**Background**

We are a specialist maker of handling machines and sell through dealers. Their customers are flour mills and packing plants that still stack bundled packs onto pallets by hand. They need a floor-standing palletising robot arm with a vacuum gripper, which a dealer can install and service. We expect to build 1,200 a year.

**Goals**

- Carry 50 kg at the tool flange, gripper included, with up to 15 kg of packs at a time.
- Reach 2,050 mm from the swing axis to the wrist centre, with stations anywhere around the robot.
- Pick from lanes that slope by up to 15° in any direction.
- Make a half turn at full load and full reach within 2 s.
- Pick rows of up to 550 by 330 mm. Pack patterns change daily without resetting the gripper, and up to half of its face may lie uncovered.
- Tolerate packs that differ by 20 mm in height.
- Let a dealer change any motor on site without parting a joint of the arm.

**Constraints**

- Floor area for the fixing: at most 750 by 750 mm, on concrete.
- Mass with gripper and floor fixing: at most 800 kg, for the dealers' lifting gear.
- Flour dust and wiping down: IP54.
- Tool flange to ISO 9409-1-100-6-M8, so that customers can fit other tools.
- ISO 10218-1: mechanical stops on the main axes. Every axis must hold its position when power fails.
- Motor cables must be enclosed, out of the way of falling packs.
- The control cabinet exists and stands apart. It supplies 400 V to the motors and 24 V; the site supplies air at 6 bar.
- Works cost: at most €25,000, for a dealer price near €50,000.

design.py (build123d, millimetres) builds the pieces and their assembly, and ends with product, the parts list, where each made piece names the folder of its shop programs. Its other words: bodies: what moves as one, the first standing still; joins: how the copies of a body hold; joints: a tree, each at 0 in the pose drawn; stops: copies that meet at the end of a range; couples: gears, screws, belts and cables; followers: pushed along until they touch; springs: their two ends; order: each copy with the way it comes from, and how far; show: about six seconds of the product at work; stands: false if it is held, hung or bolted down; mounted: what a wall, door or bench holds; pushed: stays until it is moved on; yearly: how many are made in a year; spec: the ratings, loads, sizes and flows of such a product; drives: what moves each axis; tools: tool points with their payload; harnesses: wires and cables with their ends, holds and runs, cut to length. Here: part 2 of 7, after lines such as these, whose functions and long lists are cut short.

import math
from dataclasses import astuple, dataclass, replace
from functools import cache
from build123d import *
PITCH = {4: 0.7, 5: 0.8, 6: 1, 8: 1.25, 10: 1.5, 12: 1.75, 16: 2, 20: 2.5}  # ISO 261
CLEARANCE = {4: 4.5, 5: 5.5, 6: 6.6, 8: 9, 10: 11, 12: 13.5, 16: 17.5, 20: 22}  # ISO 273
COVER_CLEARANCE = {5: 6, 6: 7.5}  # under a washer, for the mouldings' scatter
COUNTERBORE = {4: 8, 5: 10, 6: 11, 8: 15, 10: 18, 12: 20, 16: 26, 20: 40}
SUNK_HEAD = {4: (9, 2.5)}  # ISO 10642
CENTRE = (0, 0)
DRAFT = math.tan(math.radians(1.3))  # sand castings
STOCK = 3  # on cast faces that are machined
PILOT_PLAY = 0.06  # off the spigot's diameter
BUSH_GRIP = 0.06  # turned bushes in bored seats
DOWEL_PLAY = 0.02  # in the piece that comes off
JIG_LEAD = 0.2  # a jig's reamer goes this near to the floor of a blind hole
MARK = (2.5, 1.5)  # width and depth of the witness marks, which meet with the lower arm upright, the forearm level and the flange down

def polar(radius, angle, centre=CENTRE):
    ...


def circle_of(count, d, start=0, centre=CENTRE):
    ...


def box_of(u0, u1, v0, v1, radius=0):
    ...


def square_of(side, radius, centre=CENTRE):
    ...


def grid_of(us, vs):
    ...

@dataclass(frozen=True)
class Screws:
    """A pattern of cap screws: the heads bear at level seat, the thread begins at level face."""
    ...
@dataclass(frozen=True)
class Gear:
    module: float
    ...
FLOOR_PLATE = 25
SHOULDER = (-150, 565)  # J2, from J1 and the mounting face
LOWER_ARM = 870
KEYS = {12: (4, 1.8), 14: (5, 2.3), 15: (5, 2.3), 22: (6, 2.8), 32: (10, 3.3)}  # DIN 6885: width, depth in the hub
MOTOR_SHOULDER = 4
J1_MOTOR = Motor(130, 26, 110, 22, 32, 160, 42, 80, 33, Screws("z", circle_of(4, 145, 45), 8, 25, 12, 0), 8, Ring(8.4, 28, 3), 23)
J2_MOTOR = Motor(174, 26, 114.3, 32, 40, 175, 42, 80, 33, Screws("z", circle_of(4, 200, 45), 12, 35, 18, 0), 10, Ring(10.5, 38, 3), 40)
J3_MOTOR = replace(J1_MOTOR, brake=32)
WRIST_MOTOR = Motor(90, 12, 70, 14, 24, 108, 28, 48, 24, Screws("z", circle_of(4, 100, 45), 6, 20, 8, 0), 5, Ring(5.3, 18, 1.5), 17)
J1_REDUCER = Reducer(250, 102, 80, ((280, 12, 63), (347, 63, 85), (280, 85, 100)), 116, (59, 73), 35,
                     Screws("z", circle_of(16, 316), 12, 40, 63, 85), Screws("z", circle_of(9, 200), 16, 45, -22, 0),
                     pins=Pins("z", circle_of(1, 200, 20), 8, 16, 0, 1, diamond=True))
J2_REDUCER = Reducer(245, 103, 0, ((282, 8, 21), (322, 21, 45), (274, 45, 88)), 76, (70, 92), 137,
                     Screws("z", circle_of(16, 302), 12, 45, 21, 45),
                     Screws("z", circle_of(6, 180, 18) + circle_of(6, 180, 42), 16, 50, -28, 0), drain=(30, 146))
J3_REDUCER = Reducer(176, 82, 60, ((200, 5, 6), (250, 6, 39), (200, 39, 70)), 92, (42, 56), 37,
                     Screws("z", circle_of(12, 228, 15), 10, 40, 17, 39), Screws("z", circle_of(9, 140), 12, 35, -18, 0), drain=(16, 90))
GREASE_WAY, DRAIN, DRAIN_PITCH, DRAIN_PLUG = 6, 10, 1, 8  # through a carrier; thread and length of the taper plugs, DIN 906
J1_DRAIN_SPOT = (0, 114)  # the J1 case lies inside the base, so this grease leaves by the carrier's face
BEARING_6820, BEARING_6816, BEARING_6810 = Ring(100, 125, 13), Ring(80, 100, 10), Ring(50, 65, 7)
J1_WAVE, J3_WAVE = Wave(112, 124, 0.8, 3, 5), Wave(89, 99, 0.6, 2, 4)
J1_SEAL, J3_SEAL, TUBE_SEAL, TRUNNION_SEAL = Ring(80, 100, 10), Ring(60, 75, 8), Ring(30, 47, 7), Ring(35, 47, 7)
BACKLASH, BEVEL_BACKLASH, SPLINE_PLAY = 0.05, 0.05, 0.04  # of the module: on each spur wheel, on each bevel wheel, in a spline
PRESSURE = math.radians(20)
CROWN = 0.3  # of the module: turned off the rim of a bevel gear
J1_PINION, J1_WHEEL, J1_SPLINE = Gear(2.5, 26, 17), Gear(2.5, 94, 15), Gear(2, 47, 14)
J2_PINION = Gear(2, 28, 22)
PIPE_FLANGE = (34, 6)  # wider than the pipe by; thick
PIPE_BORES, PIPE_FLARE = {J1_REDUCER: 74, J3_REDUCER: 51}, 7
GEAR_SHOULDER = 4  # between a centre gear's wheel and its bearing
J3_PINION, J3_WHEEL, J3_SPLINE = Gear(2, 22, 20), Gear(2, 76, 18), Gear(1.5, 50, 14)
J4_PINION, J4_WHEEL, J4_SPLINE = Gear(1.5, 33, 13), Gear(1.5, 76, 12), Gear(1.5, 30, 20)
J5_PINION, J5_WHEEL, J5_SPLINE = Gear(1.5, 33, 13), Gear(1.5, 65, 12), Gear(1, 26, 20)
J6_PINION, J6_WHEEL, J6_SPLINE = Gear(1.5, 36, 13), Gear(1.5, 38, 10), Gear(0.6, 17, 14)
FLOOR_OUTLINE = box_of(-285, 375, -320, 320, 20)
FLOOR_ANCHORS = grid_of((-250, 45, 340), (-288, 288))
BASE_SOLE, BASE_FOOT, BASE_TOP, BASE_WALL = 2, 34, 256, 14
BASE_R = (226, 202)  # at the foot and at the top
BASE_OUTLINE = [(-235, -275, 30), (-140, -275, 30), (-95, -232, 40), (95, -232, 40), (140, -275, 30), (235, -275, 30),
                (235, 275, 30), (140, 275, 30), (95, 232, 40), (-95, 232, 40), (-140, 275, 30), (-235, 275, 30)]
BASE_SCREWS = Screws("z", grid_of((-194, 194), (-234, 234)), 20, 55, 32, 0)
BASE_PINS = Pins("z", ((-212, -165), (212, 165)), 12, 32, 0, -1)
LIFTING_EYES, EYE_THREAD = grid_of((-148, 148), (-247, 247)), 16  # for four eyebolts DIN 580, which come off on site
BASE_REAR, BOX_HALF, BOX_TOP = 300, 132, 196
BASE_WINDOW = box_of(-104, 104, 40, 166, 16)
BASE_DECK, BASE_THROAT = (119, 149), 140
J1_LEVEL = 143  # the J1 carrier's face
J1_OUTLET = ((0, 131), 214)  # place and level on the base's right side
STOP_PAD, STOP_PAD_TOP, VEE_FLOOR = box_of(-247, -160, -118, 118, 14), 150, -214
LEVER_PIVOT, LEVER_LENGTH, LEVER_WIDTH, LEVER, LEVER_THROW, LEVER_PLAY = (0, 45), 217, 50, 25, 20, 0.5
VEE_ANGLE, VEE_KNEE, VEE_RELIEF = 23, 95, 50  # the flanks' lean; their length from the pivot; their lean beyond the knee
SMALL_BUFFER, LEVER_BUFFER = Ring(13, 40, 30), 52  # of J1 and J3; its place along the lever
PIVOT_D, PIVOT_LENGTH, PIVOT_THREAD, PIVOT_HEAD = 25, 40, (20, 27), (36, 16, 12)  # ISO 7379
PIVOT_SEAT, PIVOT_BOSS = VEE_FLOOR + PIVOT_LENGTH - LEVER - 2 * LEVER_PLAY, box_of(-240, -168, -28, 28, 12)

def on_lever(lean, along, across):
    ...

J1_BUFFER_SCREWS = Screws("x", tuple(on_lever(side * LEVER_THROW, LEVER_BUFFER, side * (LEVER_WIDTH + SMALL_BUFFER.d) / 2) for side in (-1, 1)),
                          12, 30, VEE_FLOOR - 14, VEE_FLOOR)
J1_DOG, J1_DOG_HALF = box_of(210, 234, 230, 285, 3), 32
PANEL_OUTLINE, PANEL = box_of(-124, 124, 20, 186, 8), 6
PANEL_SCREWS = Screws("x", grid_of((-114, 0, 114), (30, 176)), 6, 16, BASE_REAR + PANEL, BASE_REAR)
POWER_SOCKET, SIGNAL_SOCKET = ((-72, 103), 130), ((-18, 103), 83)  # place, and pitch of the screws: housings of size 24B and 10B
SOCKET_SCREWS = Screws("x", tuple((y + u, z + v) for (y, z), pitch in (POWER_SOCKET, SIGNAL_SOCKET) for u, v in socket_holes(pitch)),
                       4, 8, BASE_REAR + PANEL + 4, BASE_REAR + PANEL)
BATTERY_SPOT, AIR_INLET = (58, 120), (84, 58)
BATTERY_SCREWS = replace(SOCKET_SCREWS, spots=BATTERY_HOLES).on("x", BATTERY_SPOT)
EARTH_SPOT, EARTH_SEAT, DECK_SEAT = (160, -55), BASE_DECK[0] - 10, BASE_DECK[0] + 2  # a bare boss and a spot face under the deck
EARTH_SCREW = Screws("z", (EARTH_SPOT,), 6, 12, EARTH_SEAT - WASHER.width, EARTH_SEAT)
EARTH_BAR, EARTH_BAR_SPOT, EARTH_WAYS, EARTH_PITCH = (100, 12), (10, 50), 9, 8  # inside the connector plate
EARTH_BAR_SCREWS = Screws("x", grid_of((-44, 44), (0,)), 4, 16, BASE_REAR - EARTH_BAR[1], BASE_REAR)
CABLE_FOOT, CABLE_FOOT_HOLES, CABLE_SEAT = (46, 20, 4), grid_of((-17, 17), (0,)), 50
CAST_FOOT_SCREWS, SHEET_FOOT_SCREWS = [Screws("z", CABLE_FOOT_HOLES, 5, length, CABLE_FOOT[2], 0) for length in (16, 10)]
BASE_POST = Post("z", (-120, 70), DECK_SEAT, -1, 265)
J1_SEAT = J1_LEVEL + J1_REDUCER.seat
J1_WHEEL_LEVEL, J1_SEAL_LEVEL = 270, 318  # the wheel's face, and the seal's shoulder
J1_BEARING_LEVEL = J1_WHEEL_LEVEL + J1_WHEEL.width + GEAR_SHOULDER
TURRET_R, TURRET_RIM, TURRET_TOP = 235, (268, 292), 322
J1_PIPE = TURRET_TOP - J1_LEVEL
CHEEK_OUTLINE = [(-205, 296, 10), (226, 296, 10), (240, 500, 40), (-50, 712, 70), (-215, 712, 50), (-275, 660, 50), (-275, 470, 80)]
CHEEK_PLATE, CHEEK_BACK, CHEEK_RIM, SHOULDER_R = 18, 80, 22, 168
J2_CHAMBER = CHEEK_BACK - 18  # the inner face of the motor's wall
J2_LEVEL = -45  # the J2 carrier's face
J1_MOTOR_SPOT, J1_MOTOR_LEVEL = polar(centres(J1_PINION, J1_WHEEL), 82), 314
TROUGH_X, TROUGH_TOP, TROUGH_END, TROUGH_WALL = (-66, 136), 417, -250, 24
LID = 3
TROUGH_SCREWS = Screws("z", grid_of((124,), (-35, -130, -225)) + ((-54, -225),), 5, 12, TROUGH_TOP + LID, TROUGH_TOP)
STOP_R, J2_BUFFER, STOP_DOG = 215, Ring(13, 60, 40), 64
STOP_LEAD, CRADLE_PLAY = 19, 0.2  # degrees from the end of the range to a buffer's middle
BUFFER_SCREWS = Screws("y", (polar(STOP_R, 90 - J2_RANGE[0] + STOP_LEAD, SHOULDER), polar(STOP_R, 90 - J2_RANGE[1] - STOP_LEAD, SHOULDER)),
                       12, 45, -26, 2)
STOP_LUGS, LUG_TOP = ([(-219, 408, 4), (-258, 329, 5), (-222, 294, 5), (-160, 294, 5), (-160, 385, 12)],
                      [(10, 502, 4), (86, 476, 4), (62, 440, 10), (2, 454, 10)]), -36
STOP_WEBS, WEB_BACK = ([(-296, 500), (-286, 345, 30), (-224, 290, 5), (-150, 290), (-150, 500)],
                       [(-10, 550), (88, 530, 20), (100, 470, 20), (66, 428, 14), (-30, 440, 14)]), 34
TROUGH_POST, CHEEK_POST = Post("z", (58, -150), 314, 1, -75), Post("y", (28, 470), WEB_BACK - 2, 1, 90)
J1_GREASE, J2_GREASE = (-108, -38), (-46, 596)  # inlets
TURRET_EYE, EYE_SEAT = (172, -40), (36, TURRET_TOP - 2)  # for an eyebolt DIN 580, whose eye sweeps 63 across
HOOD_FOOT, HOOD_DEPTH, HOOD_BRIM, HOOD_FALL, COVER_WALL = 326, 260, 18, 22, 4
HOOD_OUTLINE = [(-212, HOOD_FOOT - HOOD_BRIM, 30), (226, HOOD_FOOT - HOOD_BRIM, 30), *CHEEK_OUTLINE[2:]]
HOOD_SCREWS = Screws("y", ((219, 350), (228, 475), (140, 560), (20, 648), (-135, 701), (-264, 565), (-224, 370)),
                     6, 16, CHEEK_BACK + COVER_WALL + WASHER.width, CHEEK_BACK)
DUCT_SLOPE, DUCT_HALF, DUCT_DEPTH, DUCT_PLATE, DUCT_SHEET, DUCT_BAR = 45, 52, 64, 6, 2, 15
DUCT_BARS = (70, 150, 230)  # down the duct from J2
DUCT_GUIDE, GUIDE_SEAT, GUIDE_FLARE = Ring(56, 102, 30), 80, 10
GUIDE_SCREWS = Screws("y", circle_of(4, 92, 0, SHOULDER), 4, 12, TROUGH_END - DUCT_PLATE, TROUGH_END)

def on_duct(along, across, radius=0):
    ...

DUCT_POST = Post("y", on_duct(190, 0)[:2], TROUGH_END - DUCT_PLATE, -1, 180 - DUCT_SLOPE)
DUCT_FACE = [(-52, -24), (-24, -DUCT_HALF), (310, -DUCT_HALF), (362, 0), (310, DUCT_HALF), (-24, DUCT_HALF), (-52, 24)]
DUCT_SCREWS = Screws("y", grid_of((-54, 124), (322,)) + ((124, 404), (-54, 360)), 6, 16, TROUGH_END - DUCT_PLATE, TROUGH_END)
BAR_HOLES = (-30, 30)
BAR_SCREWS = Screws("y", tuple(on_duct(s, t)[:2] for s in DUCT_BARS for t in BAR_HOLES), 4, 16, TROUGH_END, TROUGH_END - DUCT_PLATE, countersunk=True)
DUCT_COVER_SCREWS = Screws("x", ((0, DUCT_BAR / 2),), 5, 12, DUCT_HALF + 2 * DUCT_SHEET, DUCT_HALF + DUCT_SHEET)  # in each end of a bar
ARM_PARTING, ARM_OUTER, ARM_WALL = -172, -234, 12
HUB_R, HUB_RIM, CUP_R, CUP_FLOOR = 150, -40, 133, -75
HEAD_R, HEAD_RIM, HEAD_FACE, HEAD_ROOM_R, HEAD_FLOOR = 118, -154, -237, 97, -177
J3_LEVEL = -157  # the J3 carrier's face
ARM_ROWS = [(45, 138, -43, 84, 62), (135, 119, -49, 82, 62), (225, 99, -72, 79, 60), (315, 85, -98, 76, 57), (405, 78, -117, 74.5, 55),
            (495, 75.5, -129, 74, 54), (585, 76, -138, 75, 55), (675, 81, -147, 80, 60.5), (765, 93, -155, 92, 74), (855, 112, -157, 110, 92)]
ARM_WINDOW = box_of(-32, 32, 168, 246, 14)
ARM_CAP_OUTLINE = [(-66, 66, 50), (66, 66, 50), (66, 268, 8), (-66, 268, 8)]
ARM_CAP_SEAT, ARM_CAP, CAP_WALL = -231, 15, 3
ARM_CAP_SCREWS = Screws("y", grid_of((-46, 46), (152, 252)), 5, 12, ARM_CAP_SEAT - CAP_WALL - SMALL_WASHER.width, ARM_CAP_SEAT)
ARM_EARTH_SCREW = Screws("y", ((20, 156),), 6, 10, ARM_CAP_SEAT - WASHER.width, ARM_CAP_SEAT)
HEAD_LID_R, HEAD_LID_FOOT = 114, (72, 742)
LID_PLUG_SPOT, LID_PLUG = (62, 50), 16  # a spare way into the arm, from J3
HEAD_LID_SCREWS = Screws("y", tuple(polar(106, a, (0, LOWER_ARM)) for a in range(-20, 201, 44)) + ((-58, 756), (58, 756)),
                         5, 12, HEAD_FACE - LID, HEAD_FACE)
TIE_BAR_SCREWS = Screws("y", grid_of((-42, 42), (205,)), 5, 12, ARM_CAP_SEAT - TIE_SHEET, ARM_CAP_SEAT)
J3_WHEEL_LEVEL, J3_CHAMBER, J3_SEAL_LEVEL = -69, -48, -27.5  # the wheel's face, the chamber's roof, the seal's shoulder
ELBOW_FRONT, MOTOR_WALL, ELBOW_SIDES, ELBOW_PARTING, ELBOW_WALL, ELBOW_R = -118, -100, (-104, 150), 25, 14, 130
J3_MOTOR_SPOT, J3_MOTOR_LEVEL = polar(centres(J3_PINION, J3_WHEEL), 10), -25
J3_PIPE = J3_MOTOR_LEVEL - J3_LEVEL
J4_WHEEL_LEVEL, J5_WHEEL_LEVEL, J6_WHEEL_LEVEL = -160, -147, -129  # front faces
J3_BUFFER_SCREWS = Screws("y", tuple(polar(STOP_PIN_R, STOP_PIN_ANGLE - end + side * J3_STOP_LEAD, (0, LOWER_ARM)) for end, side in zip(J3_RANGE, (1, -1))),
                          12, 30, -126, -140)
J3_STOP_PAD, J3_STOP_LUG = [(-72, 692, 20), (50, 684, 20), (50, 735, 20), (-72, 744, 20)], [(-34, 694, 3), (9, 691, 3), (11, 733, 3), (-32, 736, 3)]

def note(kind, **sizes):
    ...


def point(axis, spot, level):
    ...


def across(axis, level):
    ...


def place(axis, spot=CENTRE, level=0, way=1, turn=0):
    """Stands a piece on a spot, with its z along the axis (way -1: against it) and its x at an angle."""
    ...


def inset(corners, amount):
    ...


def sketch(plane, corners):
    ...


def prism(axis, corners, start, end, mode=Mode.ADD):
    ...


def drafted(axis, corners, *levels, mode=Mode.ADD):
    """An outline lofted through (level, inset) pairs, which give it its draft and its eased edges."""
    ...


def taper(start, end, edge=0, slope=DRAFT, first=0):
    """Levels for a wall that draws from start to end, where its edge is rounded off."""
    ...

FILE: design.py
def revolved(axis, spot, profile, mode=Mode.ADD):
    """A profile of (radius, level) corners, turned about the axis through a spot."""
    origin, along, out = point(axis, spot, 0), point(axis, CENTRE, 1), point(axis, (1, 0), 0)
    revolve(sketch(Plane(origin, out, out.cross(along)), profile), Axis(origin, along), mode=mode)


def rod(axis, spot, d, start, end, mode=Mode.ADD):
    with Locations(place(axis, spot, (start + end) / 2)):
        Cylinder(d / 2, abs(end - start), mode=mode)


def boss(axis, spot, d, start, end, edge=0, mode=Mode.ADD):
    """A round boss with draft, d across at its end."""
    revolved(axis, spot, [(0, start), (d / 2 + abs(end - start) * DRAFT, start), (d / 2, end, edge), (0, end)], mode)


def hexagon(flats, start, end, mode=Mode.ADD):
    prism("z", circle_of(6, flats / math.cos(math.radians(30))), start, end, mode)


def crowned(pull, axis, low, high, reach=300):
    """Trims the body to two faces across the axis, which fall away to both sides of the parting."""
    along, up, fall = point(pull, CENTRE, 1), point(axis, CENTRE, 1), reach * DRAFT
    roof = [(-reach, low + fall), (0, low), (reach, low + fall), (reach, high - fall), (0, high), (-reach, high - fall)]
    extrude(sketch(Plane((0, 0, 0), along, along.cross(up)), roof), reach, both=True, mode=Mode.INTERSECT)


def blended(cover, axis, level, radius):
    """Rounds the corner in which a cover's wall stands on its brim."""
    brim = max((face for face in cover.faces().filter_by(across(axis, level)) if abs(across(axis, level).to_local_coords(face.center()).Z) < 0.01),
               key=lambda face: face.area)
    fillet([edge for edge in brim.edges() if cover.part.distance_to(edge.position_at(0.5) + point(axis, CENTRE, 1)) < 0.9], radius)


def sunk(axis, spots, profile):
    """Cuts the same round recess at each spot."""
    with BuildPart() as recess:
        revolved("z", CENTRE, profile)
    with Locations(*[place(axis, spot) for spot in spots]):
        add(recess.part, mode=Mode.SUBTRACT)


def faced(axis, corners, start, end):
    """Mills the stock off an open face."""
    prism(axis, corners, start, end, Mode.SUBTRACT)
    note("face", axis=axis, corners=corners, start=start, end=end)


def pocket(axis, corners, start, end):
    prism(axis, corners, start, end, Mode.SUBTRACT)
    note("pocket", axis=axis, corners=corners, start=start, end=end)


def recessed(axis, corners, start, end):
    """A pocket of any convex outline."""
    prism(axis, corners, start, end, Mode.SUBTRACT)
    note("recess", axis=axis, corners=corners, start=start, end=end)


def back_faced(axis, spot, inner_d, outer_d, start, end):
    """A seat behind a wall or a flange, or a groove in a bore, which a disc cutter reaches."""
    revolved(axis, spot, box_of(inner_d / 2, outer_d / 2, start, end), Mode.SUBTRACT)
    note("back_face", axis=axis, spot=spot, inner_d=inner_d, outer_d=outer_d, start=start, end=end)


def bored(axis, spot, d, start, end, cored=0, fit=False):
    """A round seat, opened from a hole of diameter cored. A fit is H7 and has a lead-in."""
    lead = 0.8
    mouth = [(d / 2 + lead, start), (d / 2, start + math.copysign(lead, end - start))] if fit else [(d / 2, start)]
    sunk(axis, [spot], [(0, start), *mouth, (d / 2, end), (0, end)])
    note("bore", axis=axis, spot=spot, d=d, start=start, end=end, cored=cored, lead=lead * fit)


def drilled(axis, spots, d, start, end, kind="drill"):
    sunk(axis, spots, [(0, start), (d / 2, start), (d / 2, end), (0, end)])
    note(kind, axis=axis, spots=spots, d=d, start=start, end=end)


def blind(axis, spots, d, start, end, pilot, beyond, kind):
    """A tapped or reamed hole, whose pilot goes on and ends in the drill's point."""
    way = math.copysign(1, end - start)
    floor = end + way * beyond
    tip = floor + way * pilot / 2 * math.tan(math.radians(20))
    sunk(axis, spots, [(0, start), (d / 2, start), (d / 2, end), (pilot / 2, end), (pilot / 2, floor), (0, tip)])
    note(kind, axis=axis, spots=spots, d=d, start=start, end=end, tip=tip)


def tap_drill(size):
    return round(size - PITCH[size] + 0.01, 1)


def threaded(axis, spots, size, start, end, through=False):
    if through:
        drilled(axis, spots, size, start, end, "tap")
    else:
        blind(axis, spots, size, start, end, tap_drill(size), 2 * PITCH[size], "tap")


def reamed(axis, spots, d, start, end, beyond=1):
    blind(axis, spots, d, start, end, d - 0.2, beyond, "ream")


def pinned(pins, beyond=1):
    """The holes that dowels are pressed into."""
    reamed(pins.axis, pins.spots, pins.d, pins.face, pins.face + pins.way * pins.length / 2, beyond)


def clamp_seat(post, start):
    """A spot face and two tapped holes for a cable clamp's foot."""
    bored(post.axis, post.spot, CABLE_SEAT, start, post.level)
    tapped(post.screws(CAST_FOOT_SCREWS))


def located(pins, beyond=1):
    """The holes that slide over dowels."""
    reamed(pins.axis, pins.spots, pins.d + DOWEL_PLAY, pins.face, pins.face - pins.way * (pins.length / 2 + 1), beyond)


def countersunk(spots, size, thickness):
    """Holes through a plate for ISO 10642 heads, which lie flush with z = 0."""
    d, mouth = CLEARANCE[size], SUNK_HEAD[size][0]
    sunk("z", spots, [(0, 0), (mouth / 2, 0), (d / 2, (mouth - d) / 2), (d / 2, thickness), (0, thickness)])
    note("drill", axis="z", spots=spots, d=d, start=0, end=thickness, mouth=mouth)


def funnelled(d, start):
    """A 90 degree mouth on the axis."""
    sunk("z", [CENTRE], [(0, start), (d / 2, start), (0, start + d / 2)])
    note("funnel", start=start, tip=start + d / 2)


def tapped(screws, through=None):
    threaded(screws.axis, screws.spots, screws.size, screws.face, screws.thread_end if through is None else through, through is not None)


def cleared(screws, sunk_from=None, to=None, holes=CLEARANCE):
    """Clearance holes for a pattern, counterbored or spot-faced from a level."""
    if sunk_from is not None:
        drilled(screws.axis, screws.spots, COUNTERBORE[screws.size], sunk_from, screws.seat, "sink")
    drilled(screws.axis, screws.spots, holes[screws.size], screws.seat, screws.face if to is None else to)


def steps_of(steps, start, edge, side):
    """Corners along (diameter, up to) steps; each edge that stands proud is chamfered. side: 1 outside, -1 in a bore."""
    corners, sizes = [], [None, *[getattr(size, "tip_d", size) for size, _ in steps], None]
    for k, (size, end) in enumerate(steps):
        d, plain = sizes[k + 1], not isinstance(size, Gear)
        before, after = [edge * (plain and (other is None or side * (d - other) > 2 * edge + 0.5)) for other in (sizes[k], sizes[k + 2])]
        corners += [(d / 2 - side * before, start), (d / 2, start + before)] if before else [(d / 2, start)]
        corners += [(d / 2, end - after), (d / 2 - side * after, end)] if after else [(d / 2, end)]
        start = end
    return corners


def turned(start, outside, inside=(), edge=0.5, head=(), lead_in=0, flared=False):
    """A turned piece along z: its outside and its bore as (diameter or gear, up to) steps. head: corners of a cone before the first step.
    lead_in: a larger chamfer where the bore begins, or a radius if it is flared."""
    outer = [*head, *steps_of(outside, start, edge, 1)[2 * bool(head):]]
    inner = steps_of(inside, outer[0][1], edge, -1) if inside else [(0, outer[0][1]), (0, outer[-1][1])]
    if lead_in:
        inner[:2] = (inner[1][0] + lead_in, start), (inner[1][0], start + lead_in)
    revolved("z", CENTRE, outer + ([*inner[:1:-1], (inner[1][0], start, lead_in)] if flared else inner[::-1]))
    note("turn", outer=outer, inner=inner, flare=lead_in * flared)
    for size, end in outside:
        if isinstance(size, Gear):
            hobbed(size, start, end)
        start = end


def grooved(clip, start):
    """The groove for a circlip."""
    width = clip.width + 0.1
    revolved("z", CENTRE, box_of(clip.bore / 2, clip.d / 2, start, start + width), Mode.SUBTRACT)
    note("groove", name="circlip groove", d=clip.bore, start=start, end=start + width)


def sealed_by(gland):
    """The groove for a spigot's O-ring."""
    groove = gland.groove
    start, end = gland.level - groove.width / 2, gland.level + groove.width / 2
    revolved("z", CENTRE, box_of(groove.bore / 2, groove.d / 2, start, end), Mode.SUBTRACT)
    note("groove", name="O-ring groove", d=groove.bore, start=start, end=end)


def gap_angle(module, teeth, backlash, r):
    """Degrees from the middle of a gap to its involute flank of 20 degrees, at a radius."""
    pitch_r = module * teeth / 2
    roll = math.acos(min(pitch_r * math.cos(PRESSURE) / r, 1))
    return math.degrees((math.pi * module / 2 + backlash) / (2 * pitch_r) + math.tan(roll) - roll - math.tan(PRESSURE) + PRESSURE)


def tooth_gap(module, teeth, backlash):
    """One flank of a gap, root to tip: (radius, degrees from the gap's middle)."""
    flank = [(r, gap_angle(module, teeth, backlash, r)) for height in (-1.03, 0, 1.02) for r in [module * (teeth / 2 + height)]]
    return [(module * (teeth / 2 - 1.25), flank[0][1] / 2), *flank]


def hobbed(gear, start, end):
    """Involute teeth with round roots; a gap lies on +x."""
    (root_r, _), *flank = tooth_gap(gear.module, gear.teeth, BACKLASH * gear.module)
    edges, pitch = [], 360 / gear.teeth
    for k in range(gear.teeth):
        down, up = [[(*polar(r, k * pitch + side * a), start) for r, a in flank[::side]] for side in (-1, 1)]
        edges += [Edge.make_three_point_arc(*down), Edge.make_three_point_arc(down[-1], (*polar(root_r, k * pitch), start), up[0]),
                  Edge.make_three_point_arc(*up), Edge.make_line(up[-1], (*polar(flank[-1][0], (k + 1) * pitch - flank[-1][1]), start))]
    chips = Face(Wire.make_circle(gear.tip_d / 2 + 1, across("z", start)), [Wire(edges)])
    extrude(chips, end - start, dir=(0, 0, 1), mode=Mode.SUBTRACT, clean=False)
    note("hob", gear=gear, start=start, end=end)


def splined(gear, start, end):
    """The inner spline that slides over a hobbed one."""
    _, *flank = tooth_gap(gear.module, gear.teeth, (BACKLASH - SPLINE_PLAY) * gear.module)
    arc = Edge.make_three_point_arc(*[polar(r, a) for r, a in flank])
    flank = [(p.length + 0.1 * (k == 4), math.degrees(math.atan2(p.Y, p.X))) for k in range(5) for p in [arc.position_at(k / 4)]]
    corners = [polar(r, 360 * k / gear.teeth + side * a) for k in range(gear.teeth) for side in (-1, 1) for r, a in flank[::side]]
    with BuildSketch(Plane.XY.offset(start)) as spline:
        Polygon(*corners, align=None)
    extrude(spline.sketch, end - start, dir=(0, 0, 1), mode=Mode.SUBTRACT)
    note("spline", corners=corners, start=start, end=end)


def keyway(d, start, end):
    width, depth = KEYS[d]
    prism("z", box_of(0, d / 2 + depth, -width / 2, width / 2), start, end, Mode.SUBTRACT)
    note("keyway", width=width, to=d / 2 + depth, start=start, end=end)


def key_floor(d):
    width, depth = KEYS[d]
    return d / 2 + depth - 0.3 - width


def keyed(d, start, end, mode):
    """A round-ended key on +x of a shaft, or its seat."""
    width = KEYS[d][0]
    with BuildSketch(Plane.YZ.offset(key_floor(d))) as slot:
        with Locations((0, (start + end) / 2)):
            SlotOverall(end - start, width, rotation=90)
    extrude(slot.sketch, width, mode=mode)


def keyseat(d, start, end):
    keyed(d, start, end, Mode.SUBTRACT)
    width = KEYS[d][0]
    note("slot", axis="x", width=width, ends=((0, start + width / 2), (0, end - width / 2)), start=d / 2, end=key_floor(d))


def slotted(axis, ends, width, start, end):
    with BuildSketch(across(axis, start)) as slot:
        SlotCenterPoint((Vector(ends[0]) + Vector(ends[1])) / 2, ends[1], width)
    extrude(slot.sketch, abs(end - start), dir=point(axis, CENTRE, end - start).normalized(), mode=Mode.SUBTRACT)
    note("slot", axis=axis, width=width, ends=ends, start=start, end=end)


def marked(axis, ends, level, way):
    """A witness mark, sunk from a level along the axis (way -1: against it)."""
    slotted(axis, ends, MARK[0], level, level + way * MARK[1])


def on_cone(gear, mate, height, toe=False):
    """(radius, level from the apex) on a bevel gear's heel or toe, at a height in modules over the pitch cone."""
    angle, reach = math.atan2(gear.teeth, mate.teeth), math.hypot(gear.pitch_d, mate.pitch_d) / 2
    shrink = 1 - toe * gear.width / reach
    return (shrink * (gear.pitch_d / 2 + height * gear.module * math.cos(angle)),
            shrink * (mate.pitch_d / 2 - height * gear.module * math.sin(angle)))


def bevel_head(gear, mate, hub_d):
    """The blank of a bevel gear: toe, face cone, crown and back cone."""
    (tip_r, tip_z), back = on_cone(gear, mate, 1), on_cone(gear, mate, -3)
    crown = on_cone(gear, mate, 1 - CROWN / math.cos(math.atan2(gear.teeth, mate.teeth)))
    return [on_cone(gear, mate, 1, toe=True), (crown[0], tip_z * crown[0] / tip_r), crown, back, (hub_d / 2, back[1])]


def bevel_teeth(gear, mate):
    """Straight bevel teeth: the involute gap of the back cone's spur gear, shrinking toward the apex."""
    module, teeth = gear.module, gear.teeth / math.cos(math.atan2(gear.teeth, mate.teeth))
    foot_r, root_r, over_r = module * max(teeth / 2 * math.cos(PRESSURE), teeth / 2 - 1), module * (teeth / 2 - 1.25), module * (teeth / 2 + 1.3)
    flank = [polar(r, gap_angle(module, teeth, BEVEL_BACKLASH * module, r)) for k in range(8) for r in [foot_r + (over_r - foot_r) * (k / 7) ** 1.5]]
    flank = [(root_r, flank[0][1] * root_r / foot_r - 0.03 * module), *flank]
    heel = [Vector(r, y, z) for x, y in flank for r, z in [on_cone(gear, mate, x / module - teeth / 2)]]

    def section(size):
        left, right = [[Vector(p.X, side * p.Y, p.Z) * size for p in heel] for side in (-1, 1)]
        return Wire([Edge.make_line(left[0], right[0]), Edge.make_line(*right[:2]), Edge.make_spline(right[1:]),
                     Edge.make_line(right[-1], left[-1]), Edge.make_spline(left[:0:-1]), Edge.make_line(left[1], left[0])])

    gap = Solid.make_loft([section(0.55), section(1.05)], ruled=True)
    with PolarLocations(0, gear.teeth):
        add(gap, mode=Mode.SUBTRACT)
    note("bevel", gear=gear, heel=[tuple(p) for p in heel])


def pierced(spots, d, thickness):
    with Locations(*[(u, v, thickness / 2) for u, v in spots]):
        Cylinder(d / 2, thickness, mode=Mode.SUBTRACT)


def flanged(start, end, thickness, height, holes=()):
    """Bends a flange up from a sheet's edge, with an inner radius of one thickness. holes: (along the edge, height, diameter)."""
    edge = Vector(end) - Vector(start)
    along = edge.normalized()
    out, t = Vector(along.Y, -along.X), thickness
    section = [(-1, 0), (2 * t, 0, 2 * t), (2 * t, height), (t, height), (t, t, t), (-1, t)]
    extrude(sketch(Plane(Vector(start), out, -along), section), edge.length, dir=along)
    for distance, level, d in holes:
        with Locations(Plane(Vector(start) + along * distance + out * 1.5 * t + Vector(0, 0, level), z_dir=out).location):
            Cylinder(d / 2, 2 * t, mode=Mode.SUBTRACT)
    note("flange", start=start, end=end, height=height, holes=holes)


# ================================================================ base
def make_floor_plate():
    with BuildPart() as plate:
        prism("z", FLOOR_OUTLINE, 0, FLOOR_PLATE)
        drilled("z", FLOOR_ANCHORS, CLEARANCE[20], FLOOR_PLATE, 0)
        threaded("z", BASE_SCREWS.spots, BASE_SCREWS.size, FLOOR_PLATE, 0, through=True)
        pinned(BASE_PINS.on("z", FLOOR_PLATE), JIG_LEAD)
    return plate.part


@cache
def base_body():
    with BuildPart() as body:
        drafted("z", BASE_OUTLINE, *taper(BASE_SOLE, BASE_FOOT, 6))
        revolved("z", CENTRE, [(0, BASE_SOLE), (BASE_R[0], BASE_SOLE), (BASE_R[1], BASE_TOP, 5), (0, BASE_TOP)])
        drafted("z", box_of(100, BASE_REAR + 5.8, -BOX_HALF - 4, BOX_HALF + 4, 12), *taper(BASE_SOLE, BOX_TOP, 6))
        drafted("z", STOP_PAD, *taper(BASE_SOLE, STOP_PAD_TOP, 4))
        for x, y in BASE_SCREWS.spots:
            boss("z", (x, y), 66, BASE_SOLE, -STOCK)
            rib = Rot(0, 0, math.degrees(math.atan2(y, x)))
            loft([rib * sketch(across("z", BASE_FOOT - 4), box_of(190, 278, -12, 12, 6)),
                  rib * sketch(across("z", 170), box_of(190, 208, -8, 8, 6))], ruled=True)
        revolved("z", CENTRE, [(0, BASE_DECK[1]), (186, BASE_DECK[1], 10), (189, BASE_TOP + 1), (0, BASE_TOP + 1)], Mode.SUBTRACT)
    return body.part


@cache
def base_room():
    with BuildPart() as room:
        revolved("z", CENTRE, [(0, BASE_SOLE), (BASE_R[0] - BASE_WALL, BASE_SOLE), (200, BASE_DECK[0], 12), (BASE_THROAT / 2, BASE_DECK[0], 6),
                               (BASE_THROAT / 2 - 2, BASE_DECK[1] + 30), (0, BASE_DECK[1] + 30)])
        inner = BOX_HALF - BASE_WALL
        drafted("z", box_of(120, BASE_REAR - 19, -inner, inner, 12), *taper(BASE_SOLE, BASE_DECK[0] - 4))
        drafted("z", box_of(208, BASE_REAR - 17, -inner - 2, inner + 2, 12), *taper(BASE_SOLE, 168))
        prism("x", BASE_WINDOW, BASE_REAR - 30, BASE_REAR + 12)
        drafted("z", PIVOT_BOSS, *taper(BASE_DECK[0] + 1, LEVER_PIVOT[1] - 26, 8), mode=Mode.SUBTRACT)
        boss("z", EARTH_SPOT, 20, BASE_DECK[0] + 1, EARTH_SEAT - STOCK, mode=Mode.SUBTRACT)
    return room.part


def stop_vee(lean):
    """A recess for the J1 stop lever, whose flanks pass through the knees. It clears the lever's round end."""
    y, z = on_lever(VEE_ANGLE, VEE_KNEE, LEVER_WIDTH / 2 + LEVER_PLAY)
    slope, top = math.tan(math.radians(lean)), STOP_PAD_TOP + 26
    half = y + (top - z) * slope
    return [(0, z - y / slope, LEVER_WIDTH / 2 - 1), (half, top, 12), (-half, top, 12)]


def make_base():
    with BuildPart() as base:
        add(base_body())
        add(base_room(), mode=Mode.SUBTRACT)
        faced("z", square_of(600, 0), -STOCK, 0)
        faced("x", box_of(-150, 150, -5, 210), BASE_REAR + 6, BASE_REAR)
        bored("z", CENTRE, J1_REDUCER.hub, BASE_DECK[1], J1_LEVEL, cored=BASE_THROAT - 4, fit=True)
        cleared(J1_REDUCER.hub_screws.on("z", level=J1_LEVEL), BASE_DECK[0])
        cleared(BASE_SCREWS, BASE_FOOT)
        tapped(PANEL_SCREWS)
        drilled("z", J1_REDUCER.pins.spots, J1_REDUCER.pins.d + DOWEL_PLAY, J1_LEVEL, BASE_DECK[0], "ream")
        located(BASE_PINS.on("z", BASE_SOLE), JIG_LEAD)
        drilled("z", LIFTING_EYES, COUNTERBORE[20], BASE_FOOT, BASE_SCREWS.seat, "sink")
        threaded("z", LIFTING_EYES, EYE_THREAD, BASE_SCREWS.seat, BASE_SOLE, through=True)
        clamp_seat(BASE_POST, BASE_DECK[0])
        drilled("z", [EARTH_SPOT], COUNTERBORE[16], EARTH_SEAT - STOCK, EARTH_SEAT, "sink")
        tapped(EARTH_SCREW)
        # The J1 grease outlet, from the carrier's face to the side
        outlet, side = J1_OUTLET
        blind("y", [outlet], DRAIN, side, side - DRAIN_PLUG - 3, DRAIN - DRAIN_PITCH, side - DRAIN_PLUG - J1_DRAIN_SPOT[1], "tap")
        drilled("z", [J1_DRAIN_SPOT], GREASE_WAY, J1_LEVEL, outlet[1] + 2)
        # The J1 stop
        for lean in (VEE_ANGLE, VEE_RELIEF):
            recessed("x", stop_vee(lean), STOP_PAD[0][0], VEE_FLOOR)
        for spot in J1_BUFFER_SCREWS.spots:
            bored("x", spot, SMALL_BUFFER.d + CRADLE_PLAY, STOP_PAD[0][0], VEE_FLOOR)
        tapped(J1_BUFFER_SCREWS, through=VEE_FLOOR + 24)
        bored("x", LEVER_PIVOT, PIVOT_D, VEE_FLOOR, PIVOT_SEAT, fit=True)
        threaded("x", [LEVER_PIVOT], PIVOT_THREAD[0], PIVOT_SEAT, PIVOT_BOSS[1][0], through=True)
        marked("z", ((226, 0), (260, 0)), BOX_TOP, -1)
    return base.part


def make_stop_lever():
    with BuildPart() as lever:
        half = LEVER_WIDTH / 2
        prism("z", [(-half, 0), (half, 0), (half, LEVER_LENGTH, 4), (-half, LEVER_LENGTH, 4)], 0, LEVER)
        rod("z", CENTRE, LEVER_WIDTH, 0, LEVER)
        drilled("z", [CENTRE], PIVOT_D, LEVER, 0, "ream")
    return lever.part


def make_connector_plate():
    with BuildPart() as plate:
        prism("z", PANEL_OUTLINE, 0, PANEL)
        for (y, z), pitch in (POWER_SOCKET, SIGNAL_SOCKET):
            prism("z", box_of(y - 18, y + 18, z - pitch / 2 + 8.5, z + pitch / 2 - 8.5, 3), 0, PANEL, Mode.SUBTRACT)
        prism("z", square_of(75, 18, BATTERY_SPOT), 0, PANEL, Mode.SUBTRACT)
        pierced(PANEL_SCREWS.spots, CLEARANCE[6], PANEL)
        threaded("z", [AIR_INLET], 16, PANEL, 0, through=True)
        threaded("z", SOCKET_SCREWS.spots + BATTERY_SCREWS.spots + EARTH_BAR_SCREWS.on("x", EARTH_BAR_SPOT).spots, 4, PANEL, 0, through=True)
    return plate.part


def pipe_screws(reducer):
    return Screws("z", circle_of(4, reducer.hollow + 21, 45), 5, 16, -PIPE_FLANGE[1], 0)


def cable_pipe(reducer, length):
    """Lines a hollow reducer, and keeps its grease from the harness."""
    with BuildPart() as pipe:
        turned(-PIPE_FLANGE[1], [(reducer.hollow + PIPE_FLANGE[0], 0), (reducer.hollow - PILOT_PLAY, length)], [(PIPE_BORES[reducer], length)], 1)
        cleared(pipe_screws(reducer))
    return pipe.part


def make_j1_cable_pipe():
    return cable_pipe(J1_REDUCER, J1_PIPE)


def make_j3_cable_pipe():
    return cable_pipe(J3_REDUCER, J3_PIPE)


def pipe_mouth(reducer, pipe):
    """A flared bush in each end of a pipe: the two line it, and the harness slides on them."""
    with BuildPart() as bush:
        collar, length = reducer.hollow - 1, (pipe + PIPE_FLANGE[1]) // 2 - 1
        turned(-PIPE_FLARE, [(collar, 0), (PIPE_BORES[reducer] + BUSH_GRIP, length)], [(collar - 2 * PIPE_FLARE - 2, length)], lead_in=PIPE_FLARE, flared=True)
    return bush.part


def make_j1_pipe_mouth():
    return pipe_mouth(J1_REDUCER, J1_PIPE)


def make_j3_pipe_mouth():
    return pipe_mouth(J3_REDUCER, J3_PIPE)


# ================================================================ gears of the main axes
def centre_gear(reducer, spline, bearing, wheel, level):
    """The hollow double gear: its small teeth drive the reducer, its wheel lies between two bearings."""
    with BuildPart() as gear:
        start, top = reducer.input_span[0], level + wheel.width + GEAR_SHOULDER
        turned(start, [(spline, start + spline.width), (math.floor(spline.root_d - 0.2), reducer.length - bearing.width),
                       (bearing.journal, reducer.length), (bearing.bore + 6, level), (wheel, level + wheel.width),
                       (bearing.bore + 6, top), (bearing.journal, top + bearing.width)], [(reducer.hollow + 2, top + bearing.width)])
    return gear.part


def make_j1_centre_gear():
    return centre_gear(J1_REDUCER, J1_SPLINE, BEARING_6820, J1_WHEEL, J1_WHEEL_LEVEL - J1_LEVEL)


def make_j3_centre_gear():
    return centre_gear(J3_REDUCER, J3_SPLINE, BEARING_6816, J3_WHEEL, J3_WHEEL_LEVEL - J3_LEVEL)


def washer_level(motor):
    return -motor.shaft_length - 2


def motor_pinion(motor, gear, hub_d, tip):
    """Keyed on the motor's shaft, and drawn against its shoulder by a screw."""
    with BuildPart() as pinion:
        turned(tip, [(gear, tip + gear.width), (hub_d, -MOTOR_SHOULDER)],
               [(motor.washer.d + 2, washer_level(motor)), (motor.shaft_d, -MOTOR_SHOULDER)])
        keyway(motor.shaft_d, washer_level(motor), -MOTOR_SHOULDER)
    return pinion.part


def make_j1_pinion():
    return motor_pinion(J1_MOTOR, J1_PINION, 42, J1_WHEEL_LEVEL - 1 - J1_MOTOR_LEVEL)


def make_j2_pinion():
    return motor_pinion(J2_MOTOR, J2_PINION, 50, J2_LEVEL + J2_REDUCER.input_span[0] - CHEEK_BACK)


def make_j3_pinion():
    return motor_pinion(J3_MOTOR, J3_PINION, 38, J3_WHEEL_LEVEL - 1 - J3_MOTOR_LEVEL)


def make_j4_pinion():
    return motor_pinion(WRIST_MOTOR, J4_PINION, 30, J4_WHEEL_LEVEL - MOTOR_WALL)


def make_j5_pinion():
    return motor_pinion(WRIST_MOTOR, J5_PINION, 30, J5_WHEEL_LEVEL - MOTOR_WALL)


def make_j6_pinion():
    return motor_pinion(WRIST_MOTOR, J6_PINION, 30, J6_WHEEL_LEVEL - MOTOR_WALL)


# ================================================================ turret
@cache
def turret_body():
    with BuildPart() as disc:
        revolved("z", CENTRE, [(0, J1_SEAT - 12), (176, J1_SEAT - 12), (182, 260, 4), (TURRET_R, TURRET_RIM[0] + 2, 5), (TURRET_R, TURRET_RIM[1], 10),
                               (198, TURRET_TOP + 4), (0, TURRET_TOP + 4)])
        crowned("y", "z", J1_SEAT - 5.8, TURRET_TOP)
    with BuildPart() as body:
        # The cheek: a tray that is open toward the motors
        drafted("y", CHEEK_OUTLINE, *taper(0, CHEEK_BACK + STOCK))
        drafted("y", [(u, v, 20) for u, v, _ in inset(CHEEK_OUTLINE, CHEEK_RIM)], *taper(CHEEK_BACK + STOCK, CHEEK_PLATE, 6), mode=Mode.SUBTRACT)
        # The cable trough, and its window through the cheek
        inner = (TROUGH_X[0] + TROUGH_WALL, TROUGH_X[1] - TROUGH_WALL)
        drafted("y", box_of(*TROUGH_X, 296, TROUGH_TOP + 9), *taper(0, TROUGH_END - STOCK))
        drafted("y", box_of(*inner, 318, TROUGH_TOP + 30, 8), *taper(0, TROUGH_END - STOCK, slope=-DRAFT), mode=Mode.SUBTRACT)
        drafted("y", box_of(*inner, 306, TROUGH_TOP - 5, 12), *taper(0, CHEEK_PLATE + 8, slope=-DRAFT), mode=Mode.SUBTRACT)
        add(disc.part)
        revolved("y", SHOULDER, [(0, -STOCK), (SHOULDER_R - 10, -STOCK), (SHOULDER_R - 9, 0), (SHOULDER_R + 0.5, 0), (SHOULDER_R - 1, 42, 20),
                                 (146, CHEEK_BACK + STOCK), (0, CHEEK_BACK + STOCK)])
        drafted("y", box_of(J1_MOTOR_SPOT[0] - 76, J1_MOTOR_SPOT[0] + 76, 272, TURRET_TOP - 3, 6), *taper(CHEEK_BACK + 6, TURRET_R + 1))
        for lug, web in zip(STOP_LUGS, STOP_WEBS):
            drafted("y", web, *taper(0, WEB_BACK, 4))
            drafted("y", lug, *taper(0, LUG_TOP))
        drafted("y", J1_DOG, (-J1_DOG_HALF, J1_DOG_HALF * DRAFT), *taper(0, J1_DOG_HALF))
    return body.part


@cache
def turret_rooms():
    with BuildPart() as swing:
        revolved("z", CENTRE, [(0, 170), (136, 170), (136, 242), (129, 246), (129, 288, 3), (43, 288), (43, 360), (0, 360)])
        crowned("y", "z", 175, 355)
    with BuildPart() as shoulder:
        revolved("y", SHOULDER, [(0, -40), (132, -40), (133.5, 0), (129, J2_CHAMBER, 3), (54, J2_CHAMBER), (52, 113), (0, 113)])
    return swing.part, shoulder.part

def make_turret():
    with BuildPart() as turret:
        add(turret_body())
        add(turret_rooms(), mode=Mode.SUBTRACT)
        # J1: reducer seat, bearing and seal of the centre gear, motor seat
        top = J1_BEARING_LEVEL + BEARING_6820.width + J1_WAVE.gap
        faced("z", square_of(380, 0), J1_SEAT - 6, J1_SEAT)
        bored("z", CENTRE, J1_REDUCER.pilot, J1_SEAT, J1_SEAT + 17, cored=256, fit=True)
        bored("z", CENTRE, BEARING_6820.sliding_seat, 288, top, cored=84, fit=True)
        bored("z", CENTRE, J1_SEAL.d, top, J1_SEAL_LEVEL, cored=84, fit=True)
        bored("z", CENTRE, J1_SEAL.d - 8, J1_SEAL_LEVEL, TURRET_TOP + 1, cored=84)
        tapped(J1_REDUCER.case_screws.on("z", level=J1_LEVEL))
        pocket("z", square_of(J1_MOTOR.flange + 2, J1_MOTOR.corner + 1, J1_MOTOR_SPOT), TURRET_TOP, J1_MOTOR_LEVEL)
        bored("z", J1_MOTOR_SPOT, J1_MOTOR.pilot, J1_MOTOR_LEVEL, J1_MOTOR_LEVEL - 4, fit=True)
        bored("z", J1_MOTOR_SPOT, J1_PINION.tip_d + 5, J1_MOTOR_LEVEL - 4, J1_WHEEL_LEVEL - 3)
        tapped(J1_MOTOR.screws.on("z", J1_MOTOR_SPOT, J1_MOTOR_LEVEL))
        threaded("z", [J1_GREASE], 6, TURRET_TOP - 3, 287, through=True)
        drilled("z", [J1_GREASE], COUNTERBORE[8], TURRET_TOP, TURRET_TOP - 3, "sink")
        clamp_seat(TROUGH_POST, TURRET_TOP)
        bored("z", TURRET_EYE, EYE_SEAT[0], TURRET_TOP, EYE_SEAT[1])
        threaded("z", [TURRET_EYE], EYE_THREAD, EYE_SEAT[1], EYE_SEAT[1] - 30)
        marked("z", ((J1_DOG[1][0] - 12, 0), (J1_DOG[1][0] + 2, 0)), J1_DOG[1][1], 1)
        # Trough
        faced("z", box_of(TROUGH_X[0] - 5, TROUGH_X[1] + 5, TROUGH_END - 10, -14), TROUGH_TOP + 10, TROUGH_TOP)
        faced("y", box_of(*TROUGH_X, 290, TROUGH_TOP + 10), TROUGH_END - STOCK, TROUGH_END)
        tapped(TROUGH_SCREWS)
        tapped(DUCT_SCREWS)
        # J2: reducer seat, motor seat and the hood's joint
        bored("y", SHOULDER, 2 * SHOULDER_R - 17, -STOCK, 0, cored=260)
        bored("y", SHOULDER, J2_REDUCER.pilot, 0, J2_LEVEL + J2_REDUCER.case[2][2] + 2, cored=256, fit=True)
        tapped(J2_REDUCER.case_screws.on("y", SHOULDER, J2_LEVEL))
        for spot in BUFFER_SCREWS.spots:
            bored("y", spot, J2_BUFFER.d + CRADLE_PLAY, LUG_TOP, BUFFER_SCREWS.face)
        tapped(BUFFER_SCREWS)
        faced("y", box_of(-330, 250, HOOD_FOOT - 2, 740), CHEEK_BACK + STOCK, CHEEK_BACK)
        bored("y", SHOULDER, J2_MOTOR.pilot, CHEEK_BACK, J2_CHAMBER - 1, cored=102, fit=True)
        tapped(J2_MOTOR.screws.on("y", SHOULDER, CHEEK_BACK), through=J2_CHAMBER)
        threaded("y", [J2_GREASE], 6, CHEEK_BACK, J2_CHAMBER, through=True)
        tapped(HOOD_SCREWS)
        clamp_seat(CHEEK_POST, WEB_BACK)
    return turret.part


def hood_shell(wall):
    """Its roof falls away from the cheek, and its back is bevelled all round."""
    with BuildPart() as shell:
        corners, back = inset(HOOD_OUTLINE, HOOD_BRIM), CHEEK_BACK + HOOD_DEPTH
        fallen = [(u, v - HOOD_FALL * (v > SHOULDER[1]), 44) for u, v, _ in corners]
        levels = ((back - 40 - wall / 4, 6 + wall), (back - 30 - wall / 2, 9 + wall * 0.9), (back - 3 - wall * 0.9, 33 + wall / 2), (back - wall, 41 + wall / 4))
        loft([sketch(across("y", CHEEK_BACK), inset([(u, v, 44) for u, v, _ in corners], wall)),
              *[sketch(across("y", level), inset(fallen, amount)) for level, amount in levels]], ruled=True)
    return shell.part


@cache
def hood_room():
    with BuildPart() as room:
        # The notch round the J1 motor leans enough for the mould's halves to shut on each other there.
        drafted("y", box_of(J1_MOTOR_SPOT[0] - 80, J1_MOTOR_SPOT[0] + 80, HOOD_FOOT - 9, 380), *taper(CHEEK_BACK, J1_MOTOR_SPOT[1] + 70, slope=3 * DRAFT))
        add(hood_shell(COVER_WALL))
    return room.part


def make_motor_hood():
    with BuildPart() as hood:
        prism("y", inset(HOOD_OUTLINE, 2), CHEEK_BACK, CHEEK_BACK + COVER_WALL)
        prism("y", box_of(-300, 300, 280, HOOD_FOOT + 8), CHEEK_BACK, CHEEK_BACK + COVER_WALL, Mode.SUBTRACT)
        add(hood_shell(0))
        blended(hood, "y", CHEEK_BACK + COVER_WALL, COVER_WALL / 2)
        add(hood_room(), mode=Mode.SUBTRACT)
        cleared(HOOD_SCREWS, holes=COVER_CLEARANCE)
    return hood.part


def make_trough_lid():
    with BuildPart() as lid:
        left, right, tongue = TROUGH_X[0] + 3, TROUGH_X[1] - 3, TROUGH_WALL - 1  # the tongue goes between the walls, up to the cheek
        prism("z", [(left, TROUGH_END + 1, 4), (right, TROUGH_END + 1, 4), (right, -15, 4), (right - tongue, -15, 2), (right - tongue, -1.5, 2),
                    (left + tongue, -1.5, 2), (left + tongue, -15, 2), (left + 12, -15, 4), (left, -35, 4)], 0, LID)
        pierced(TROUGH_SCREWS.spots, CLEARANCE[5], LID)
    return lid.part


def make_duct_plate():
    with BuildPart() as plate:
        wide = DUCT_HALF + 2 * DUCT_SHEET
        prism("z", [(-62, 300, 6), (132, 300, 6), (132, 420, 6), (74, 420, 10), on_duct(-26, wide, 10), on_duct(-wide, 26, 10),
                    on_duct(-wide, -26, 10), on_duct(-26, -wide, 10), (-62, 398, 10)], 0, DUCT_PLATE)
        prism("z", [on_duct(262, -46, 10), on_duct(310, -46, 10), on_duct(352, 0, 10), on_duct(310, 46, 10), on_duct(262, 46, 10)], 0, DUCT_PLATE, Mode.SUBTRACT)
        pierced([SHOULDER], GUIDE_SEAT, DUCT_PLATE)
        pierced(DUCT_SCREWS.spots, CLEARANCE[6], DUCT_PLATE)
        countersunk(BAR_SCREWS.spots, BAR_SCREWS.size, DUCT_PLATE)  # the arm's cap sweeps past this face
        drilled("z", GUIDE_SCREWS.spots, CLEARANCE[4], DUCT_PLATE, 0)
        threaded("z", DUCT_POST.screws(SHEET_FOOT_SCREWS).spots, SHEET_FOOT_SCREWS.size, DUCT_PLATE, 0, through=True)
    return plate.part


def make_duct_cover():
    """A folded tray; x runs down the duct from J2."""
    with BuildPart() as cover:
        prism("z", DUCT_FACE, 0, DUCT_SHEET)
        for first, second in zip(DUCT_FACE, [*DUCT_FACE[1:], DUCT_FACE[0]]):
            relief = (Vector(second) - Vector(first)).normalized() * DUCT_SHEET / 2
            start, end = Vector(first) + relief, Vector(second) - relief
            holes = [(abs(s - start.X), DUCT_DEPTH - DUCT_BAR / 2, CLEARANCE[5]) for s in DUCT_BARS if first[1] == second[1]]
            flanged(tuple(start)[:2], tuple(end)[:2], DUCT_SHEET, DUCT_DEPTH - 0.5, holes)
    return cover.part


def make_duct_bar():
    with BuildPart() as bar:
        half = DUCT_COVER_SCREWS.face - 0.05
        prism("x", box_of(-DUCT_BAR / 2, DUCT_BAR / 2, 0, DUCT_BAR), -half, half)
        for side in (1, -1):
            threaded("x", DUCT_COVER_SCREWS.spots, DUCT_COVER_SCREWS.size, side * half, side * DUCT_COVER_SCREWS.thread_end)
        threaded("z", grid_of(BAR_HOLES, (0,)), BAR_SCREWS.size, DUCT_BAR, 0, through=True)
    return bar.part


def make_cable_guide():
    with BuildPart() as guide:
        turned(-DUCT_PLATE, [(GUIDE_SEAT - 0.6, 0), (DUCT_GUIDE.d, DUCT_GUIDE.width)], [(DUCT_GUIDE.bore, DUCT_GUIDE.width)], 1,
               lead_in=GUIDE_FLARE, flared=True)
        tapped(GUIDE_SCREWS.on("z", (-SHOULDER[0], -SHOULDER[1]), -TROUGH_END))
    return guide.part


# ================================================================ lower arm
def arm_section(z, half, inner, waist, face, wall=0):
    corners = [(half - 0.5 - (inner - ARM_PARTING) * 0.05, inner, 14), (half, ARM_PARTING), (waist - 1, -208, 20), (face, ARM_OUTER, 20)]
    if wall:
        inner = min(inner - wall * 1.1, CUP_FLOOR - 12, HEAD_FLOOR - 1 if z > 750 else 0)
        corners = [(min(half - wall - 1, 80), inner, 8), (waist - wall - 1, -204, 10), (face - wall / 2, ARM_OUTER + wall, 10)]
    return sketch(across("z", z), corners + [(-c[0], *c[1:]) for c in reversed(corners)])


@cache
def arm_body():
    with BuildPart() as body:
        loft([arm_section(*row) for row in ARM_ROWS])
        revolved("y", CENTRE, [(0, HUB_RIM + STOCK), (HUB_R - 4, HUB_RIM + STOCK, 5), (HUB_R, ARM_PARTING),
                               (HUB_R - 5, ARM_PARTING - 5), (0, ARM_PARTING - 5)])
        revolved("y", (0, LOWER_ARM), [(0, HEAD_RIM + STOCK), (HEAD_R, HEAD_RIM + STOCK, 4), (HEAD_R + 1, ARM_PARTING),
                                       (HEAD_R - 1, HEAD_FACE - STOCK), (0, HEAD_FACE - STOCK)])
        foot_x, foot_z = HEAD_LID_FOOT
        drafted("y", [(-foot_x - 3, foot_z - 3, 10), (foot_x + 3, foot_z - 3, 10), (100, 820), (-100, 820)], *taper(ARM_PARTING - 10, HEAD_FACE - STOCK))
        boss("y", (0, STOP_R), STOP_DOG, -84, -6, 3)
        drafted("y", J3_STOP_PAD, *taper(-160, J3_BUFFER_SCREWS.face + STOCK))
        drafted("y", J3_STOP_LUG, *taper(J3_BUFFER_SCREWS.face, J3_BUFFER_SCREWS.face + SMALL_BUFFER.width - 2))
    return body.part


@cache
def arm_room():
    with BuildPart() as cup:
        revolved("y", CENTRE, [(0, CUP_FLOOR), (CUP_R - 3, CUP_FLOOR, 10), (CUP_R, ARM_PARTING - 2), (CUP_R - 3, -275), (0, -275)])
        for angle in (0, 180, 240, 300):  # ribs between the pairs of screws
            rib = Plane((0, 0, 0), point("y", polar(1, angle), 0), point("y", polar(1, angle + 90), 0))
            extrude(sketch(rib, [(40, CUP_FLOOR + 2), (CUP_R + 2, CUP_FLOOR + 2), (CUP_R + 2, ARM_PARTING + 2), (95, ARM_PARTING + 14, 20)]),
                    7, both=True, mode=Mode.SUBTRACT)
    with BuildPart() as room:
        loft([arm_section(*row, wall=ARM_WALL) for row in ARM_ROWS[:-1]] + [arm_section(ARM_ROWS[-1][0], *ARM_ROWS[-2][1:], wall=ARM_WALL)])
        add(cup.part)
        revolved("y", (0, LOWER_ARM), [(0, -120), (49, -120), (50.5, ARM_PARTING), (50.5, HEAD_FLOOR), (HEAD_ROOM_R + 1, HEAD_FLOOR, 6),
                                       (HEAD_ROOM_R - 2, -275), (0, -275)])
        drafted("y", ARM_WINDOW, *taper(ARM_OUTER + 20, -275))
    return room.part


def make_lower_arm():
    with BuildPart() as arm:
        add(arm_body())
        add(arm_room(), mode=Mode.SUBTRACT)
        # Both rims are relieved, to run clear of the reducers' cases.
        bored("y", CENTRE, 2 * HUB_R + 4, HUB_RIM + STOCK, HUB_RIM)
        bored("y", (0, LOWER_ARM), J3_REDUCER.case[1][0] + 5, HEAD_RIM + STOCK, HEAD_RIM, cored=96)
        marked("y", ((16 - HUB_R, 0), (-HUB_R, 0)), HUB_RIM, -1)
        marked("y", ((12 - HEAD_R, LOWER_ARM), (-2 - HEAD_R, LOWER_ARM)), HEAD_RIM, -1)
        for spot in J3_BUFFER_SCREWS.spots:
            bored("y", spot, SMALL_BUFFER.d + CRADLE_PLAY, J3_BUFFER_SCREWS.face + SMALL_BUFFER.width - 2, J3_BUFFER_SCREWS.face)
        tapped(J3_BUFFER_SCREWS)
        bored("y", CENTRE, J2_REDUCER.hub, HUB_RIM, J2_LEVEL, fit=True)
        bored("y", (0, LOWER_ARM), J3_REDUCER.hub, HEAD_RIM, J3_LEVEL, cored=96, fit=True)
        cleared(J2_REDUCER.hub_screws.on("y", level=J2_LEVEL), CUP_FLOOR)
        cleared(J3_REDUCER.hub_screws.on("y", (0, LOWER_ARM), J3_LEVEL), HEAD_FLOOR)
        faced("y", square_of(280, 0, (0, LOWER_ARM)), HEAD_FACE - STOCK, HEAD_FACE)
        faced("y", box_of(-90, 90, 90, ARM_CAP_OUTLINE[2][1] + 2), ARM_OUTER - 1, ARM_CAP_SEAT)
        tapped(HEAD_LID_SCREWS)
        tapped(ARM_CAP_SCREWS, through=ARM_OUTER + ARM_WALL)
        tapped(TIE_BAR_SCREWS, through=ARM_OUTER + ARM_WALL)
        tapped(ARM_EARTH_SCREW, through=ARM_OUTER + ARM_WALL)
    return arm.part


def make_head_lid():
    with BuildPart() as lid:
        foot_x, foot_z = HEAD_LID_FOOT[0], HEAD_LID_FOOT[1] - LOWER_ARM
        with BuildSketch():
            with BuildLine():
                ThreePointArc(polar(HEAD_LID_R, -24), (0, HEAD_LID_R), polar(HEAD_LID_R, 204))
                FilletPolyline(polar(HEAD_LID_R, 204), (-foot_x, foot_z), (foot_x, foot_z), polar(HEAD_LID_R, -24), radius=8)
            make_face()
        extrude(amount=LID)
        pierced([(x, z - LOWER_ARM) for x, z in HEAD_LID_SCREWS.spots], CLEARANCE[5], LID)
        pierced([LID_PLUG_SPOT], LID_PLUG, LID)
    return lid.part


@cache
def arm_cap_room():
    with BuildPart() as room:
        drafted("y", ARM_CAP_OUTLINE, *taper(ARM_CAP_SEAT, ARM_CAP_SEAT - ARM_CAP + CAP_WALL, 2, first=CAP_WALL))
        for spot in ARM_CAP_SCREWS.spots:
            boss("y", spot, 17, ARM_CAP_SEAT - ARM_CAP, ARM_CAP_SEAT, mode=Mode.SUBTRACT)
        fillet([wire.edge() for wire in room.faces().sort_by(Axis.Y)[0].inner_wires()], CAP_WALL / 2)
    return room.part
